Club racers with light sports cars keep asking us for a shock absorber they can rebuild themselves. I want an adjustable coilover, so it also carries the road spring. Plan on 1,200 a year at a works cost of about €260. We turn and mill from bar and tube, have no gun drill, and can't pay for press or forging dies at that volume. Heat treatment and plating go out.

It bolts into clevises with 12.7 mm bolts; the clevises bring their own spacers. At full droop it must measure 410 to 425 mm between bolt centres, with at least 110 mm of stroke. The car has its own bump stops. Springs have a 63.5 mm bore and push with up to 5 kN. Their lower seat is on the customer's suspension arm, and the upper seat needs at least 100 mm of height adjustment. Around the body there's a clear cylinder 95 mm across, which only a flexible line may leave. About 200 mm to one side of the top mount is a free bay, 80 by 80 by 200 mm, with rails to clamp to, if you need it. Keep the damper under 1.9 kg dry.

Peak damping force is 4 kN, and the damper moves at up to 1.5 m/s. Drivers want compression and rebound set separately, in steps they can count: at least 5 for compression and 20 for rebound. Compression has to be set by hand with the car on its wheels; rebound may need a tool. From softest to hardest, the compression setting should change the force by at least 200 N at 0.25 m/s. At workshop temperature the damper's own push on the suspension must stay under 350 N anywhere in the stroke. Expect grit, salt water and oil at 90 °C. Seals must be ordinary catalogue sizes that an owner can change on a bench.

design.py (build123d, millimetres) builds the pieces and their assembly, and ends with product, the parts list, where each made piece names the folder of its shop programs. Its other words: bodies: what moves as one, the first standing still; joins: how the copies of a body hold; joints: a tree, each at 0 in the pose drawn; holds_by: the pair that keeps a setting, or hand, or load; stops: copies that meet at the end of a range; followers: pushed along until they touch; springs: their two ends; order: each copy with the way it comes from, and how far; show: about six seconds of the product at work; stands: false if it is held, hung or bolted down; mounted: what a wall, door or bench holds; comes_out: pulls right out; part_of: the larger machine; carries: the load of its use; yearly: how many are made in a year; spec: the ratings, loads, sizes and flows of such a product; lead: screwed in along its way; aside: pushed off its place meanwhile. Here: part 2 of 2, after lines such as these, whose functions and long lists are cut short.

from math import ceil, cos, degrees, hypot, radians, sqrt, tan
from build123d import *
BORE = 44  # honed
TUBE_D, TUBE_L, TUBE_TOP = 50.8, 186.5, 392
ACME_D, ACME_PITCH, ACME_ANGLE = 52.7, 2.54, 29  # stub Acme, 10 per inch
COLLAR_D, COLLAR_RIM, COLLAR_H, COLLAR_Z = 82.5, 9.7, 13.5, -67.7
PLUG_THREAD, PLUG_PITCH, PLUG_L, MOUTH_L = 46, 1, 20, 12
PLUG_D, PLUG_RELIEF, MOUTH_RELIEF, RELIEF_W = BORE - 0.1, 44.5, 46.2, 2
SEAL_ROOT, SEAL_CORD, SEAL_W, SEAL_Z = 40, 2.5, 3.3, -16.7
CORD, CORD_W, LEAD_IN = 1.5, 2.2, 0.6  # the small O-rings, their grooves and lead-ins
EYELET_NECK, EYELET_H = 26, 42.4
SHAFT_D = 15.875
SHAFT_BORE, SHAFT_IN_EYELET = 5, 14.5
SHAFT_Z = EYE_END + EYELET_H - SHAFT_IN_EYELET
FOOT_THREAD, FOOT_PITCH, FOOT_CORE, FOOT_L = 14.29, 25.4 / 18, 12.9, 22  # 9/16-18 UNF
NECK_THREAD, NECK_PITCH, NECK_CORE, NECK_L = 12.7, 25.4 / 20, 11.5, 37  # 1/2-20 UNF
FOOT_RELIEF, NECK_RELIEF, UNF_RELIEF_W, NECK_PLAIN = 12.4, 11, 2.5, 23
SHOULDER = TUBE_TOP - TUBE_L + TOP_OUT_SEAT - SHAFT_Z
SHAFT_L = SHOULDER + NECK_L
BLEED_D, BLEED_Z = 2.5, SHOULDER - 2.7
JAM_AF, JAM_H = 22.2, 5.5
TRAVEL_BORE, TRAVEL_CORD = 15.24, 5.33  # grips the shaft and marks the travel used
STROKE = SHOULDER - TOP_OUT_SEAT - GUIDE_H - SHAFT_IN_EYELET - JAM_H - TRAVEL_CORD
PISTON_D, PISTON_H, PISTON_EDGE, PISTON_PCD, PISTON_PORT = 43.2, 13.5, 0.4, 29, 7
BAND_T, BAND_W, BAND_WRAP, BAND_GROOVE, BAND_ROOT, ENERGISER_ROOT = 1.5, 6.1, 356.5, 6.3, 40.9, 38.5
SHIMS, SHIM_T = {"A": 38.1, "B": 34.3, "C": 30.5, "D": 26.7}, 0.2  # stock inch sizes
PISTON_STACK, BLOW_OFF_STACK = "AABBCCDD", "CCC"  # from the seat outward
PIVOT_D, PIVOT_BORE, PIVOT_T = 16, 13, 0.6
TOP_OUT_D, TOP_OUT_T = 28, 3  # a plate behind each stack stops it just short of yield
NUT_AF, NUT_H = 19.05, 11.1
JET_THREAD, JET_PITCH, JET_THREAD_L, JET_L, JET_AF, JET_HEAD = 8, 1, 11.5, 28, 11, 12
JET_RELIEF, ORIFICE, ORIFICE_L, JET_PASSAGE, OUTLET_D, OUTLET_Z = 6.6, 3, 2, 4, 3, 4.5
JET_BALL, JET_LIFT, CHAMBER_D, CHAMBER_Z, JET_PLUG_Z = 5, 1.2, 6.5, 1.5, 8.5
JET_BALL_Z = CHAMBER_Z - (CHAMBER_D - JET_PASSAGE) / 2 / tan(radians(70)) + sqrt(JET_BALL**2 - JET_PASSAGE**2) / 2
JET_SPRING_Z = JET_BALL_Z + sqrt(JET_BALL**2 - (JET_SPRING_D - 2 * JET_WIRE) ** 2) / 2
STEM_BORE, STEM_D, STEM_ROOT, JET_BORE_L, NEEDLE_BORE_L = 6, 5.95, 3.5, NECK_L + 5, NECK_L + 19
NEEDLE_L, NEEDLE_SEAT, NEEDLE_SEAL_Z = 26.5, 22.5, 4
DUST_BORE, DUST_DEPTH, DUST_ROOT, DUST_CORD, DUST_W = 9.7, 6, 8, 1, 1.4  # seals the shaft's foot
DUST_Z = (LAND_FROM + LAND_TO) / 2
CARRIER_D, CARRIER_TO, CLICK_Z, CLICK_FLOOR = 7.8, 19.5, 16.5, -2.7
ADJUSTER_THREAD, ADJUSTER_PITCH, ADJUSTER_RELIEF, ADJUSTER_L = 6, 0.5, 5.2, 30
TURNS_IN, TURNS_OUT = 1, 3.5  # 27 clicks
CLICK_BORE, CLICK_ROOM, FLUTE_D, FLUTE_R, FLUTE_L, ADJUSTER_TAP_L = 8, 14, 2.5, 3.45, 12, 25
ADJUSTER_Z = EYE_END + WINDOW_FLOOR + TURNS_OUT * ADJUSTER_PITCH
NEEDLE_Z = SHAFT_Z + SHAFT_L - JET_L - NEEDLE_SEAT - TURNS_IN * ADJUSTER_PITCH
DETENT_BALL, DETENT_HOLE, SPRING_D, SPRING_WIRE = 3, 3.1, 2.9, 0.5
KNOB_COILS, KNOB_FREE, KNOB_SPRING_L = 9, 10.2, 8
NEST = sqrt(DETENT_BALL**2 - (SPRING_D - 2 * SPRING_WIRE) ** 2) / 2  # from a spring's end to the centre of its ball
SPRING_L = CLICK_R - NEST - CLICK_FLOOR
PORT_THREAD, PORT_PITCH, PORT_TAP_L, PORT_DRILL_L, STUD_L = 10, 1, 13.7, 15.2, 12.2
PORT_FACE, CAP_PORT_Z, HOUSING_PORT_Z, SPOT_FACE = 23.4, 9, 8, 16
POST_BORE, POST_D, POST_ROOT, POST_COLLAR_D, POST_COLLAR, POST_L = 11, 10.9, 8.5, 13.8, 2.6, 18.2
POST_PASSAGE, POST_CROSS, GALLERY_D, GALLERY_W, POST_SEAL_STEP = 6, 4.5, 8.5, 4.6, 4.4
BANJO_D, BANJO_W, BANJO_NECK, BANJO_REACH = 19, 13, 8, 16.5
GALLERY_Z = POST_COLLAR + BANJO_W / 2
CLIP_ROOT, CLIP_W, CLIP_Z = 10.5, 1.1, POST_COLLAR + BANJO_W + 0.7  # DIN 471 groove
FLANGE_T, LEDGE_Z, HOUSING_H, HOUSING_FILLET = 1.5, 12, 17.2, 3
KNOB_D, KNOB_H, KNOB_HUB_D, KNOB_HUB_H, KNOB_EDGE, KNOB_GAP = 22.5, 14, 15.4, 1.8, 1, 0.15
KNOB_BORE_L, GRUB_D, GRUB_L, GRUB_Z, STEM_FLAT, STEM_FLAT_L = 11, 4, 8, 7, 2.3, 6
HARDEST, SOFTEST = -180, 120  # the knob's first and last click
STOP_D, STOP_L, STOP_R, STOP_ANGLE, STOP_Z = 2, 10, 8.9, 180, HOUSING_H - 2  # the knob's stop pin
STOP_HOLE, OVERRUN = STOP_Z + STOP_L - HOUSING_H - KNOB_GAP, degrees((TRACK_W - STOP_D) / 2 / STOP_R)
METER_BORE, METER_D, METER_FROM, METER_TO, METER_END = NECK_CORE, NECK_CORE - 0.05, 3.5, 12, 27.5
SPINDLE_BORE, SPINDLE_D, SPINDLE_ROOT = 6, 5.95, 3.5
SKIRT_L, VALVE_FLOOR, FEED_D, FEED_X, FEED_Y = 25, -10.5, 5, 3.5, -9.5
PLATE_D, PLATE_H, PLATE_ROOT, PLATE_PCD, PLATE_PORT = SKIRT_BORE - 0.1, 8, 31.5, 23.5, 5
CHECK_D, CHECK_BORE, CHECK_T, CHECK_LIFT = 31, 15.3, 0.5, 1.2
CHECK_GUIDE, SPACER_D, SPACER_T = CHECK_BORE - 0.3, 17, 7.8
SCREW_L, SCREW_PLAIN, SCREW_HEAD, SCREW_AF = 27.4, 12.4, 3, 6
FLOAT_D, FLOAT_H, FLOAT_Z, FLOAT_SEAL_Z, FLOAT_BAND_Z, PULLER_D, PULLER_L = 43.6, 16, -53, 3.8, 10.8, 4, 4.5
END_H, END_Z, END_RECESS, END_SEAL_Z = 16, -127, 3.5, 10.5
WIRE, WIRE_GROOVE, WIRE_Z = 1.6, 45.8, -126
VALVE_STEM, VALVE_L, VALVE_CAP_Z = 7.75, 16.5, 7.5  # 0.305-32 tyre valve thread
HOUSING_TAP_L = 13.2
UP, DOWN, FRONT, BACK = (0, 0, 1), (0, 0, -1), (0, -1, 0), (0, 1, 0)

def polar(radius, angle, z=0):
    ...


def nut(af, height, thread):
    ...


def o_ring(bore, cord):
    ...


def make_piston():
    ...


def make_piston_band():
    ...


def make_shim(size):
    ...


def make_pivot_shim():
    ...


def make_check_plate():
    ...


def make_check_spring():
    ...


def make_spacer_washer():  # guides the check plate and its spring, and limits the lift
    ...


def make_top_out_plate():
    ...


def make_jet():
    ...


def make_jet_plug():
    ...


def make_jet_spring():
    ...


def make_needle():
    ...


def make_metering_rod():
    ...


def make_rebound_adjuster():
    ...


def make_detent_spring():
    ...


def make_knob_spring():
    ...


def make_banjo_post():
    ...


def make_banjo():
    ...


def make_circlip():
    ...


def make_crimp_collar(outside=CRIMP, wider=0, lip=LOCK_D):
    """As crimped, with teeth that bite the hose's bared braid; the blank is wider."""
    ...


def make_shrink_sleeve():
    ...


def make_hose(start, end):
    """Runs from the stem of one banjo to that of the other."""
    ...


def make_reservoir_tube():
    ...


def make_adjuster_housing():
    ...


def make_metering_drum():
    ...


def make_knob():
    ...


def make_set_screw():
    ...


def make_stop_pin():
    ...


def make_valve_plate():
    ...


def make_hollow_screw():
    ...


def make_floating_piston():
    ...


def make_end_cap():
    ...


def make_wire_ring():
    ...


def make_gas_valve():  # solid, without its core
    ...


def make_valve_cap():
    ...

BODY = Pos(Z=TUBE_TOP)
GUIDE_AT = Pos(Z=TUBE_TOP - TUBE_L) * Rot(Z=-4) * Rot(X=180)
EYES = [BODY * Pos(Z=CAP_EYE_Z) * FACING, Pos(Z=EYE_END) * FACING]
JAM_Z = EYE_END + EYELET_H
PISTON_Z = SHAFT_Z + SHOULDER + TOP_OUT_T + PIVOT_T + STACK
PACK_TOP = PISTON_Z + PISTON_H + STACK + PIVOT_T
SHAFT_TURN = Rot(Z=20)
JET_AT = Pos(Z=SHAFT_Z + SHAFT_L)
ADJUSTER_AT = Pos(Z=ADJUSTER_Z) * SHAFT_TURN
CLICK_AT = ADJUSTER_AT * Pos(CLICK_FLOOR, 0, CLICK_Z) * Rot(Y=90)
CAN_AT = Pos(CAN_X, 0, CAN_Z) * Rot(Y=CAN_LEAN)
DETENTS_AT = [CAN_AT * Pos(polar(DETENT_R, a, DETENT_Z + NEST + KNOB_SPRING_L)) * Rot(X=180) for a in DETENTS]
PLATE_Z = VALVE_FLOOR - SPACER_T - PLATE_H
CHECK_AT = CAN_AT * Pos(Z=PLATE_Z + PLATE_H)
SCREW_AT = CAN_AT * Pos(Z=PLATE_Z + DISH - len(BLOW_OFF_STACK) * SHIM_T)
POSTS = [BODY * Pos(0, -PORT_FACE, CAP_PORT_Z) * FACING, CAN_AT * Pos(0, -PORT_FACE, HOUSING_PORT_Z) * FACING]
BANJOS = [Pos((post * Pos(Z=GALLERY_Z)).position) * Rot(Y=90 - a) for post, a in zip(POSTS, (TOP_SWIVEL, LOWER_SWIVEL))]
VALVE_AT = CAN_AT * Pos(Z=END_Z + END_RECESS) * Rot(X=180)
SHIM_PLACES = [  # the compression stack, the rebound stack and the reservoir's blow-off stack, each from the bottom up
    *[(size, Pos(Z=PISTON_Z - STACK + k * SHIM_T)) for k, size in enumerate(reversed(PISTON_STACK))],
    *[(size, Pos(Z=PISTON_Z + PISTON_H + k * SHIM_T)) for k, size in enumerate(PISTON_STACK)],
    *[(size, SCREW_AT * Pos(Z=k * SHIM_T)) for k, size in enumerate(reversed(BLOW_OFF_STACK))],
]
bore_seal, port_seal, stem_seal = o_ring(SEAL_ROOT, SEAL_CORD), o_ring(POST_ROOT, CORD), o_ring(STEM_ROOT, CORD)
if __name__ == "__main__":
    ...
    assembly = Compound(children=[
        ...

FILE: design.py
        Pos(Z=JAM_Z + JAM_H + TRAVEL_CORD / 2) * o_ring(TRAVEL_BORE, TRAVEL_CORD),  # Travel ring-1
        *[Pos(Z=z) * make_top_out_plate() for z in (SHAFT_Z + SHOULDER, PACK_TOP)],  # Top-out plate
        *[Pos(Z=z) * make_pivot_shim() for z in (SHAFT_Z + SHOULDER + TOP_OUT_T, PACK_TOP - PIVOT_T)],  # Pivot shim
        *[at * make_shim(size) for size, at in SHIM_PLACES if size == "A"],  # Shim A

        *[at * make_shim(size) for size, at in SHIM_PLACES if size == "B"],  # Shim B
        *[at * make_shim(size) for size, at in SHIM_PLACES if size == "C"],  # Shim C
        *[at * make_shim(size) for size, at in SHIM_PLACES if size == "D"],  # Shim D
        Pos(Z=PISTON_Z) * make_piston(),  # Piston-1
        Pos(Z=PISTON_Z + PISTON_H / 2) * o_ring(ENERGISER_ROOT, CORD),  # Band energiser-1
        Pos(Z=PISTON_Z + (PISTON_H - BAND_W) / 2) * make_piston_band(),  # Piston band-1
        CAN_AT * Pos(Z=FLOAT_Z + FLOAT_BAND_Z - BAND_W / 2) * make_piston_band(),  # Piston band-2
        Pos(Z=PACK_TOP + TOP_OUT_T) * nut(NUT_AF, NUT_H, NECK_THREAD),  # Ring nut-1
        JET_AT * make_jet(),  # Jet-1
        JET_AT * Pos(Z=JET_BALL_Z) * Sphere(JET_BALL / 2),  # Jet ball-1
        JET_AT * Pos(Z=JET_SPRING_Z) * make_jet_spring(),  # Jet spring-1
        JET_AT * make_jet_plug(),  # Jet plug-1
        Pos(Z=NEEDLE_Z) * make_needle(),  # Needle-1
        Pos(Z=NEEDLE_Z + NEEDLE_SEAL_Z) * stem_seal,  # Stem seal-1
        Pos(Z=ADJUSTER_Z + ADJUSTER_L) * make_metering_rod(),  # Metering rod-1
        ADJUSTER_AT * make_rebound_adjuster(),  # Rebound adjuster-1
        ADJUSTER_AT * Pos(Z=DUST_Z) * o_ring(DUST_ROOT, DUST_CORD),  # Dust seal-1
        CLICK_AT * make_detent_spring(),  # Detent spring-1
        *[at * make_knob_spring() for at in DETENTS_AT],  # Knob spring
        CLICK_AT * Pos(Z=SPRING_L + NEST) * Sphere(DETENT_BALL / 2),  # Detent ball-1
        *[at * Pos(Z=KNOB_SPRING_L + NEST) * Sphere(DETENT_BALL / 2) for at in DETENTS_AT],  # Detent ball
        *[at * make_banjo_post() for at in POSTS],  # Banjo post
        *[at * Pos(Z=z) * port_seal for at in POSTS
          for z in (-CORD_W / 2, GALLERY_Z - POST_SEAL_STEP, GALLERY_Z + POST_SEAL_STEP)],  # Port seal
        *[at * Pos(Z=CLIP_Z) * Rot(Z=a) * make_circlip() for at, a in zip(POSTS, (253, 62))],  # Circlip
        *[at * make_banjo() for at in BANJOS],  # Banjo
        *[at * Pos(Z=BANJO_REACH) * make_crimp_collar() for at in BANJOS],  # Crimp collar
        *[at * Pos(Z=BANJO_REACH) * make_shrink_sleeve() for at in BANJOS],  # Shrink sleeve
        Pos() * make_hose(*BANJOS),  # Hose-1
        CAN_AT * make_reservoir_tube(),  # Reservoir tube-1
        CAN_AT * make_adjuster_housing(),  # Adjuster housing-1
        CAN_AT * make_metering_drum(),  # Metering drum-1
        CAN_AT * Pos(Z=(METER_TO + HOUSING_H) / 2) * o_ring(SPINDLE_ROOT, CORD),  # Spindle seal-1
        CAN_AT * Pos(Z=HOUSING_H + KNOB_GAP) * make_knob(),  # Knob-1
        CAN_AT * Pos(0, STEM_FLAT + GRUB_L, HOUSING_H + KNOB_GAP + GRUB_Z) * Rot(X=-90) * make_set_screw(),  # Set screw-1
        CAN_AT * Pos(polar(STOP_R, STOP_ANGLE, STOP_Z)) * make_stop_pin(),  # Stop pin-1
        CHECK_AT * make_spacer_washer(),  # Spacer washer-1
        CHECK_AT * make_check_plate(),  # Check plate-1
        CHECK_AT * Pos(Z=CHECK_T) * make_check_spring(),  # Check spring-1
        CAN_AT * Pos(Z=PLATE_Z) * make_valve_plate(),  # Valve plate-1
        CAN_AT * Pos(Z=PLATE_Z + PLATE_H / 2) * o_ring(PLATE_ROOT, CORD),  # Plate seal-1
        SCREW_AT * make_hollow_screw(),  # Hollow screw-1
        CAN_AT * Pos(Z=FLOAT_Z) * make_floating_piston(),  # Floating piston-1
        CAN_AT * Pos(Z=END_Z) * make_end_cap(),  # End cap-1
        CAN_AT * Pos(Z=WIRE_Z) * make_wire_ring(),  # Wire ring-1
        VALVE_AT * make_gas_valve(),  # Gas valve-1
        VALVE_AT * Pos(Z=-CORD_W / 2) * port_seal,  # Port seal-7
        VALVE_AT * Pos(Z=VALVE_CAP_Z) * make_valve_cap(),  # Valve cap-1
    ])


# The product
def spot(place, z=0):
    return tuple((place * Pos(Z=z)).position)


def way(place, sign=1):
    return tuple(place.z_axis.direction * sign)


def thread(male, d, pitch, start, end):
    """A planned thread between two heights on the piece's axis, or between two points."""
    start, end = (p if isinstance(p, tuple) else (0, 0, p) for p in (start, end))
    return {"male": male, "d": d, "pitch": pitch, "from": start, "to": end}


def made(folder, material, finish, *threads, **more):
    return {"folder": folder, "material": material, "finish": finish, "threads": threads, **more}


def bought(name, material, finish, *threads, **more):
    return {"bought": name, "material": material, "finish": finish, "threads": threads, **more}


def seal(bore, cord):
    return {"bought": f"ORING {bore}x{cord}", "material": "rubber NBR", "finish": "black rubber"}


def put(copies, side=None, travel=40):
    return {"put": copies.split(", "), **({"from": side, "travel": travel} if side else {})}


def group(name, first, *steps):
    return {"group": name, "steps": [put(first), *steps]}


AL7075, AL6061, STAINLESS = "aluminium 7075-T6", "aluminium 6061-T6", "stainless steel 420"
FREE_STEEL, SPRING_STEEL, SPRING_301 = "free-cutting steel 11SMnPb30", "spring steel", "stainless spring steel 301"
GOLD, BLACK, YELLOW_ZINC = "#b0935a anodised aluminium", "#0e0d0c anodised aluminium", "#b89c48 zinc steel"
PLUG_MALE = thread(True, PLUG_THREAD, PLUG_PITCH, -RELIEF_W, 0.5 - MOUTH_L)
PLUG_FEMALE = thread(False, PLUG_THREAD, PLUG_PITCH, 0, RELIEF_W - MOUTH_L)
STUD_MALE = thread(True, PORT_THREAD, PORT_PITCH, -CORD_W, -STUD_L)
CAN_UP, CAN_DOWN = way(CAN_AT), way(CAN_AT, -1)
FLOAT_RANGE = [END_Z + END_H - FLOAT_Z, -SKIRT_L - FLOAT_Z - FLOAT_H]
FLOAT_RATIO = -(SHAFT_D / BORE) ** 2
SHIM_SIZES = [size for size, _ in SHIM_PLACES]
SHIM_COPIES = [f"Shim {size}-{SHIM_SIZES[:k + 1].count(size)}" for k, size in enumerate(SHIM_SIZES)]
COMPRESSION_SHIMS, REBOUND_SHIMS, BLOW_OFF_SHIMS = (SHIM_COPIES[k * len(PISTON_STACK):][:len(PISTON_STACK)] for k in range(3))

product = {
    "name": "Remote-reservoir coilover damper",
    "yearly": 1200,
    # The filling, 5-weight oil and nitrogen at 10.3 bar, is no piece
    "pieces": {
        "Body tube": made("body_tube", AL7075, BLACK, PLUG_FEMALE,
                          thread(False, PLUG_THREAD, PLUG_PITCH, -TUBE_L, MOUTH_L - RELIEF_W - TUBE_L)),
        "Body cap": made("body_cap", AL7075, GOLD, PLUG_MALE, thread(
            False, PORT_THREAD, PORT_PITCH, (0, -PORT_FACE, CAP_PORT_Z), (0, PORT_TAP_L - PORT_FACE, CAP_PORT_Z))),
        "Spring collar": made("spring_collar", AL6061, GOLD),
        "Shaft guide": made("shaft_guide", AL6061, GOLD, PLUG_MALE),
        "Shaft": made("shaft", "alloy steel 42CrMo4", "chrome",
                      thread(True, FOOT_THREAD, FOOT_PITCH, 0, FOOT_L - UNF_RELIEF_W),
                      thread(True, NECK_THREAD, NECK_PITCH, SHOULDER + NECK_PLAIN + UNF_RELIEF_W, SHAFT_L),
                      thread(False, ADJUSTER_THREAD, ADJUSTER_PITCH, CLICK_ROOM, ADJUSTER_TAP_L),
                      thread(False, JET_THREAD, JET_PITCH, SHAFT_L, SHAFT_L - JET_THREAD_L - 2)),
        "Eyelet": made("eyelet", AL7075, GOLD, thread(False, FOOT_THREAD, FOOT_PITCH, EYELET_H, EYELET_H - SHAFT_IN_EYELET - 2.5)),
        "Jam nut": made("jam_nut", "alloy steel 42CrMo4", "nickel", thread(False, FOOT_THREAD, FOOT_PITCH, 0, JAM_H)),
        "Top-out plate": made("top_out_plate", "alloy steel 42CrMo4", "steel"),
        "Spacer washer": made("spacer_washer", FREE_STEEL, "steel"),
        "Pivot shim": made("pivot_shim", SPRING_STEEL, "steel"),
        "Check plate": made("check_plate", SPRING_STEEL, "steel"),
        "Check spring": made("check_spring", SPRING_301, "stainless steel"),
        "Piston": made("piston", AL7075, "aluminium"),
        "Jet": made("jet", "brass C360", "brass", thread(True, JET_THREAD, JET_PITCH, -RELIEF_W, -JET_THREAD_L)),
        "Jet plug": made("jet_plug", "brass C360", "brass"),
        "Jet spring": made("jet_spring", SPRING_301, "stainless steel"),
        "Needle": made("needle", STAINLESS, "stainless steel"),
        "Metering rod": made("metering_rod", AL7075, "aluminium"),
        "Rebound adjuster": made("rebound_adjuster", STAINLESS, "stainless steel",
                                 thread(True, ADJUSTER_THREAD, ADJUSTER_PITCH, CARRIER_TO + RELIEF_W, ADJUSTER_L)),
        "Detent spring": made("detent_spring", SPRING_301, "stainless steel"),
        "Knob spring": made("knob_spring", SPRING_301, "stainless steel"),
        "Banjo post": made("banjo_post", FREE_STEEL, YELLOW_ZINC, STUD_MALE),
        "Banjo": made("banjo", FREE_STEEL, YELLOW_ZINC),
        "Crimp collar": made("crimp_collar", "stainless steel 304", "stainless steel", set=True),
        "Reservoir tube": made("reservoir_tube", AL6061, BLACK, PLUG_FEMALE),
        "Adjuster housing": made(
            "adjuster_housing", AL7075, GOLD, PLUG_MALE,
            thread(False, NECK_THREAD, NECK_PITCH, VALVE_FLOOR, VALVE_FLOOR + HOUSING_TAP_L),
            thread(False, PORT_THREAD, PORT_PITCH, (0, -PORT_FACE, HOUSING_PORT_Z), (0, PORT_TAP_L - PORT_FACE, HOUSING_PORT_Z))),
        "Metering drum": made("metering_drum", STAINLESS, "stainless steel"),
        "Knob": made("knob", AL6061, BLACK),
        "Valve plate": made("valve_plate", AL7075, "aluminium"),
        "Hollow screw": made("hollow_screw", AL7075, "aluminium",
                             thread(True, NECK_THREAD, NECK_PITCH, SCREW_PLAIN + RELIEF_W, SCREW_L)),
        "Floating piston": made("floating_piston", AL6061, "aluminium"),
        "End cap": made("end_cap", AL6061, BLACK, thread(False, PORT_THREAD, PORT_PITCH, END_RECESS, END_H)),
        **{f"Shim {k}": bought(f"damper valve shim {d / 25.4:.3f} x 0.500 x 0.008 in", SPRING_STEEL, "steel", flexible=True)
           for k, d in SHIMS.items()},
        "Piston band": bought("bronze-filled PTFE piston band 44 x 6.1 x 1.5", "PTFE", "#5a4632 plastic", flexible=True),
        "Bearing race": bought("spherical plain bearing COM-8T, PTFE lined", "bearing steel 100Cr6", "steel"),
        "Bearing ball": bought("spherical plain bearing COM-8T, PTFE lined", "bearing steel 100Cr6", "chrome"),
        "Retaining ring": bought("spiral retaining ring for a 1 in bore", SPRING_STEEL, "#7a5a34 steel", flexible=True),
        "Guide bush": bought("steel-backed PTFE bush 5/8 x 23/32 x 1/2 in", "steel", "steel"),  # without its seam
        "Wiper": bought("polyurethane rod wiper 5/8 in", "TPU", "black rubber"),
        "Ring nut": bought("all-metal lock nut 1/2-20 UNF", "steel", "zinc steel", thread(False, NECK_THREAD, NECK_PITCH, 0, NUT_H)),
        "Circlip": bought("circlip DIN 471 11 x 1", SPRING_STEEL, YELLOW_ZINC, flexible=True),
        "Hose": bought("steel-braided, coated PTFE hose, dash 5, 200 bar", "PTFE", "#1c1712 plastic", flexible=True),
        "Shrink sleeve": bought("elastomer heat-shrink sleeve 1/2 in", "TPE", "#2a2926 plastic"),
        "Wire ring": bought("round wire snap ring for a 44 mm bore", SPRING_STEEL, "steel", flexible=True),
        "Gas valve": bought("tyre-type charging valve M10 x 1, with core", "brass", "nickel", STUD_MALE,
                            thread(True, VALVE_STEM, 25.4 / 32, VALVE_CAP_Z - 2, VALVE_L)),
        "Valve cap": bought("metal valve cap 0.305-32", "brass", "nickel",
                            thread(False, VALVE_STEM, 25.4 / 32, 0, VALVE_L - VALVE_CAP_Z)),
        "Detent ball": {"bought": f"BALL {DETENT_BALL}"},  # of hardened stainless steel
        "Jet ball": {"bought": f"BALL {JET_BALL}"},
        "Stop pin": {"bought": f"ISO2338 {STOP_D}x{STOP_L}"},
        "Set screw": {"bought": f"ISO4026 M{GRUB_D}x{GRUB_L}"},
        "Bore seal": seal(SEAL_ROOT, SEAL_CORD),
        "Shaft seal": seal(15.54, 2.62),
        "Travel ring": seal(TRAVEL_BORE, TRAVEL_CORD),
        "Band energiser": seal(ENERGISER_ROOT, CORD),
        "Stem seal": seal(STEM_ROOT, CORD),
        "Dust seal": seal(DUST_ROOT, DUST_CORD),
        "Spindle seal": seal(SPINDLE_ROOT, CORD),
        "Port seal": seal(POST_ROOT, CORD),
        "Plate seal": seal(PLATE_ROOT, CORD),
    },

    "bodies": {
        "body": ["Body tube-1"],
        "shaft": ["Shaft-1", "Eyelet-1", "Jam nut-1", "Travel ring-1", "Top-out plate-1", "Piston-1", "Piston band-1",
                  "Band energiser-1", "Ring nut-1", "Jet-1", "Jet plug-1", "Jet spring-1", "Bearing race-2", "Retaining ring-3",
                  "Retaining ring-4", "Top-out plate-2", "Pivot shim-1", "Pivot shim-2", *COMPRESSION_SHIMS, *REBOUND_SHIMS],
        "hose": ["Hose-1", *[f"{piece}-{n}" for piece in ("Banjo", "Crimp collar", "Shrink sleeve") for n in (1, 2)]],
        "reservoir": ["Reservoir tube-1", "Adjuster housing-1", "Bore seal-3", "Banjo post-2", "Circlip-2", "Port seal-4",
                      "Port seal-5", "Port seal-6", "Hollow screw-1", "Valve plate-1", "Plate seal-1", "Check spring-1",
                      "Spacer washer-1", *BLOW_OFF_SHIMS, "Wire ring-1"],
        "collar": ["Spring collar-1"],
        "upper ball": ["Bearing ball-1"],
        "lower ball": ["Bearing ball-2"],
        "adjuster": ["Rebound adjuster-1", "Dust seal-1", "Detent spring-1"],
        "adjuster ball": ["Detent ball-1"],
        "needle": ["Needle-1", "Stem seal-1"],
        "rod": ["Metering rod-1"],
        "jet ball": ["Jet ball-1"],
        "knob": ["Metering drum-1", "Knob-1", "Set screw-1", "Stop pin-1", "Spindle seal-1", "Knob spring-1", "Knob spring-2"],
        **{f"knob ball {n}": [f"Detent ball-{n + 1}"] for n in (1, 2)},
        "check plate": ["Check plate-1"],
        "floating piston": ["Floating piston-1", "Bore seal-4", "Piston band-2"],
        "end cap": ["End cap-1", "Bore seal-5", "Gas valve-1", "Port seal-7", "Valve cap-1"],
    },
    # Cap, guide, housing, jet, hollow screw, banjo posts and set screw also take threadlocker,
    # and the bearing races retaining compound
    "joins": [
        ["Bearing race-1", "Body cap-1", "press"], ["Bearing race-2", "Eyelet-1", "press"],
        ["Guide bush-1", "Shaft guide-1", "press"], ["Jet plug-1", "Jet-1", "press"], ["Stop pin-1", "Knob-1", "press"],
        *[[f"{piece}-{n}", "Hose-1", "crimp"] for piece in ("Banjo", "Crimp collar") for n in (1, 2)],
        *[[f"Crimp collar-{n}", f"Banjo-{n}", "crimp"] for n in (1, 2)],  # the collar's lip locks in the stem's groove
    ],
    "joints": [
        {"name": "stroke", "type": "turn-slide", "on": "body", "moves": "shaft", "at": spot(GUIDE_AT), "axis": UP,
         "range": [0, STROKE], "holds_by": "load"},
        {"name": "ride height", "type": "screw", "on": "body", "moves": "collar", "at": spot(BODY, COLLAR_Z), "axis": UP,
         "pitch": ACME_PITCH, "range": [-38 * 360, 18.5 * 360], "comes_out": True},  # the thread locks itself
        {"name": "upper eye", "type": "ball", "on": "body", "moves": "upper ball", "at": spot(EYES[0]), "axis": BACK, "range": [-9, 9]},
        {"name": "lower eye", "type": "ball", "on": "shaft", "moves": "lower ball", "at": spot(EYES[1]), "axis": BACK, "range": [-9, 9]},
        {"name": "rebound", "type": "screw", "on": "shaft", "moves": "adjuster", "at": spot(ADJUSTER_AT), "axis": UP,
         "pitch": ADJUSTER_PITCH, "range": [-TURNS_OUT * 360, TURNS_IN * 360], "holds_by": ["Detent ball-1", "Shaft-1"]},
        {"name": "rebound click", "type": "slide", "on": "adjuster", "moves": "adjuster ball", "at": spot(CLICK_AT, SPRING_L),
         "axis": way(CLICK_AT), "range": [-0.45, 0]},
        {"name": "rod", "type": "slide", "on": "shaft", "moves": "rod", "at": spot(ADJUSTER_AT, ADJUSTER_L), "axis": UP,
         "range": [-TURNS_OUT * ADJUSTER_PITCH, TURNS_IN * ADJUSTER_PITCH]},
        {"name": "needle", "type": "slide", "on": "shaft", "moves": "needle", "at": (0, 0, NEEDLE_Z), "axis": UP,
         "range": [-TURNS_OUT * ADJUSTER_PITCH, TURNS_IN * ADJUSTER_PITCH]},
        {"name": "jet check", "type": "slide", "on": "shaft", "moves": "jet ball", "at": spot(JET_AT, JET_BALL_Z), "axis": UP,
         "range": [0, JET_LIFT]},
        # Both banjos swivel freely until the reservoir is clamped to the chassis
        {"name": "hose swivel", "type": "hinge", "on": "body", "moves": "hose", "at": spot(BANJOS[0]), "axis": BACK,
         "range": [-29, 271], "holds_by": "hand"},
        {"name": "reservoir swivel", "type": "hinge", "on": "hose", "moves": "reservoir", "at": spot(BANJOS[1]), "axis": BACK,
         "holds_by": "hand"},
        {"name": "compression", "type": "hinge", "on": "reservoir", "moves": "knob", "at": spot(CAN_AT, METER_TO), "axis": CAN_UP,
         "range": [HARDEST - OVERRUN, SOFTEST + OVERRUN], "holds_by": ["Detent ball-2", "Adjuster housing-1"]},
        *[{"name": f"compression click {n}", "type": "slide", "on": "knob", "moves": f"knob ball {n}",
           "at": spot(at, KNOB_SPRING_L), "axis": CAN_DOWN, "range": [-1.1, 0]} for n, at in enumerate(DETENTS_AT, 1)],
        {"name": "return check", "type": "slide", "on": "reservoir", "moves": "check plate", "at": spot(CHECK_AT), "axis": CAN_UP,
         "range": [0, CHECK_LIFT]},
        {"name": "float", "type": "slide", "on": "reservoir", "moves": "floating piston", "at": spot(CAN_AT, FLOAT_Z), "axis": CAN_UP,
         "range": FLOAT_RANGE, "holds_by": ["Bore seal-4", "Reservoir tube-1"]},
        # Gas holds the end cap on its wire ring; once vented, it is pushed in to free the ring.
        {"name": "end cap", "type": "slide", "on": "reservoir", "moves": "end cap", "at": spot(CAN_AT, END_Z), "axis": CAN_UP,
         "range": [0, -FLOAT_RANGE[0]], "holds_by": "load"},
    ],
    "stops": [
        {"joint": "stroke.slide", "at": 0, "between": ["Top-out plate-1", "Shaft guide-1"]},
        {"joint": "stroke.slide", "at": STROKE, "between": ["Travel ring-1", "Shaft guide-1"]},
        {"joint": "rebound", "at": -TURNS_OUT * 360, "between": ["Rebound adjuster-1", "Eyelet-1"]},
        {"joint": "needle", "at": TURNS_IN * ADJUSTER_PITCH, "between": ["Needle-1", "Jet-1"]},
        {"joint": "jet check", "at": 0, "between": ["Jet ball-1", "Jet-1"]},
        {"joint": "jet check", "at": JET_LIFT, "between": ["Jet ball-1", "Jet plug-1"]},
        *[{"joint": "compression", "at": a, "between": ["Stop pin-1", "Adjuster housing-1"]}
          for a in (HARDEST - OVERRUN, SOFTEST + OVERRUN)],
        {"joint": "return check", "at": 0, "between": ["Check plate-1", "Valve plate-1"]},
        {"joint": "return check", "at": CHECK_LIFT, "between": ["Check plate-1", "Spacer washer-1"]},
        {"joint": "end cap", "at": 0, "between": ["End cap-1", "Wire ring-1"]},
        {"joint": "float", "at": FLOAT_RANGE[0], "between": ["Floating piston-1", "End cap-1"]},
        {"joint": "float", "at": FLOAT_RANGE[1], "between": ["Floating piston-1", "Adjuster housing-1"]},
    ],
    "followers": [
        {"joint": "rebound click", "between": ["Detent ball-1", "Shaft-1"], "toward": 1},
        *[{"joint": f"compression click {n}", "between": [f"Detent ball-{n + 1}", "Adjuster housing-1"], "toward": 1} for n in (1, 2)],
        # Oil pressure on the needle, not weight or a spring, keeps needle and rod on the adjuster
        {"joint": "rod", "between": ["Metering rod-1", "Rebound adjuster-1"], "toward": -1},
        {"joint": "needle", "between": ["Needle-1", "Metering rod-1"], "toward": -1},
    ],
    "springs": [
        {"copy": "Detent spring-1", "from": ["adjuster", spot(CLICK_AT)], "to": ["adjuster ball", spot(CLICK_AT, SPRING_L)]},
        *[{"copy": f"Knob spring-{n}", "from": ["knob", spot(at)], "to": [f"knob ball {n}", spot(at, KNOB_SPRING_L)]}
          for n, at in enumerate(DETENTS_AT, 1)],
        {"copy": "Jet spring-1", "from": ["shaft", spot(JET_AT, JET_PLUG_Z)], "to": ["jet ball", spot(JET_AT, JET_SPRING_Z)]},
        {"copy": "Check spring-1", "from": ["reservoir", spot(CHECK_AT, SPACER_T)], "to": ["check plate", spot(CHECK_AT, CHECK_T)]},
    ],
    # Torques in N m: guide 80, cap and housing 60, jam nut 54, ring nut 34, hollow screw 8, banjo posts 6, jet 3
    "order": [
        put("Body tube-1"),
        {**put("Spring collar-1", UP, 80), "lead": ACME_PITCH, "at": spot(BODY)},
        group("cap", "Body cap-1", put("Retaining ring-2", BACK), put("Bearing race-1, Bearing ball-1", FRONT),
              put("Retaining ring-1", FRONT), put("Bore seal-1", DOWN)),
        put("@cap", UP),
        group("guide", "Shaft guide-1", put("Guide bush-1", UP), put("Shaft seal-1", DOWN), put("Wiper-1", DOWN), put("Bore seal-2", UP)),
        group("piston", "Piston-1", put("Band energiser-1", UP), put("Piston band-1", UP)),
        group("needle", "Needle-1", put("Stem seal-1", DOWN)),
        group("jet", "Jet-1", put("Jet ball-1", UP), put("Jet spring-1", UP), put("Jet plug-1", UP)),
        group("adjuster", "Rebound adjuster-1", put("Dust seal-1", UP), put("Detent spring-1", way(CLICK_AT)),
              put("Detent ball-1", way(CLICK_AT))),
        group("eyelet", "Eyelet-1", put("Retaining ring-4", BACK), put("Bearing race-2, Bearing ball-2", FRONT),
              put("Retaining ring-3", FRONT)),
        group("shaft", "Shaft-1", put("@guide", DOWN, 200), put("Top-out plate-1", UP), put("Pivot shim-1", UP),
              *[put(shim, UP) for shim in COMPRESSION_SHIMS], put("@piston", UP), *[put(shim, UP) for shim in REBOUND_SHIMS],
              put("Pivot shim-2", UP), put("Top-out plate-2", UP), put("Ring nut-1", UP), put("@needle", UP, 60), put("@jet", UP),
              put("Travel ring-1", DOWN), put("Jam nut-1", DOWN), put("Metering rod-1", DOWN, 180), put("@adjuster", DOWN),
              put("@eyelet", DOWN)),
        *[group(f"post {n + 1}", f"Banjo post-{n + 1}", put(f"Port seal-{3 * n + 1}", BACK),
                put(f"Port seal-{3 * n + 2}", FRONT), put(f"Port seal-{3 * n + 3}", FRONT)) for n in (0, 1)],
        *[group(f"end {n + 1}", f"Banjo-{n + 1}", put(f"Crimp collar-{n + 1}", way(BANJOS[n]))) for n in (0, 1)],
        group("hose", "Hose-1", *[put(step, way(BANJOS[n], -1)) for n in (0, 1) for step in (f"Shrink sleeve-{n + 1}", f"@end {n + 1}")]),
        group("drum", "Metering drum-1", put("Spindle seal-1", CAN_UP)),
        group("knob", "Knob-1", put("Stop pin-1", CAN_DOWN), put("Knob spring-1, Knob spring-2", CAN_DOWN)),
        group("valve", "Hollow screw-1", *[put(shim, CAN_UP) for shim in BLOW_OFF_SHIMS], put("Valve plate-1", CAN_UP),
              put("Plate seal-1", CAN_UP), put("Check plate-1", CAN_UP), put("Spacer washer-1", CAN_UP), put("Check spring-1", CAN_UP)),
        group("reservoir", "Adjuster housing-1", put("@drum", CAN_DOWN, 60), put("Detent ball-2, Detent ball-3", CAN_UP),
              put("@knob", CAN_UP), put("Set screw-1", BACK), put("@valve", CAN_DOWN), put("Bore seal-3", CAN_DOWN),
              put("Reservoir tube-1", CAN_DOWN), put("@post 2", FRONT)),
        put("@post 1", FRONT), put("@hose", FRONT), put("Circlip-1", FRONT), put("@reservoir", BACK), put("Circlip-2", FRONT),
        group("float", "Floating piston-1", put("Bore seal-4", CAN_DOWN), put("Piston band-2", CAN_UP)),
        group("gas valve", "Gas valve-1", put("Port seal-7", CAN_UP)),
        group("end cap", "End cap-1", put("Bore seal-5", CAN_UP), put("@gas valve", CAN_DOWN)),
        put("@float", CAN_DOWN, 110), put("@end cap", CAN_DOWN),
        {**put("Wire ring-1", CAN_DOWN),
         "aside": dict.fromkeys(("End cap-1", "Bore seal-5", "Gas valve-1", "Port seal-7"), way(CAN_AT, 4))},
        put("@shaft", DOWN, 70), put("Valve cap-1", CAN_DOWN),
    ],
    "show": [
        {"move": {"stroke.slide": 115, "float": 115 * FLOAT_RATIO}, "seconds": 1.2},
        {"move": {"stroke.slide": 0, "float": 0}, "seconds": 1.8},
        {"move": {"ride height": -1440, "compression": HARDEST, "rebound": -180}, "seconds": 2},
        {"move": {"stroke.slide": 60, "float": 60 * FLOAT_RATIO}, "seconds": 0.7},
        {"move": {"stroke.slide": 0, "float": 0}, "seconds": 0.8},
    ],
    "carries": [{"on": ["Spring collar-1"], "newtons": 5000, "way": UP}],
    "stands": False,
    "mounted": ["Bearing ball-1"],  # the car also holds the lower ball and the reservoir
    "part_of": "car suspension",
    "spec": {
        "loads": [{"in": "Body tube-1", "bar": 50}, {"in": "Reservoir tube-1", "bar": 50},
                  {"on": "Bearing ball-2", "newtons": 4000, "way": DOWN}],
        "flows": [
            {"of": "oil", "bar": 50, "in": spot(BODY, -40), "out": spot(CAN_AT, FLOAT_Z + FLOAT_H), "bore": 1.5,
             "open": {"compression": 0}},
            {"of": "oil", "bar": 50, "in": spot(SHAFT_TURN * Pos(SHAFT_D / 2 - 1, 0), SHAFT_Z + BLEED_Z),
             "out": spot(JET_AT * Pos(Y=JET_AF / 2 - 1), OUTLET_Z), "open": {"rebound": -TURNS_OUT * 360, "jet check": JET_LIFT},
             "shut": {"rebound": TURNS_IN * 360}},
        ],
    },
}
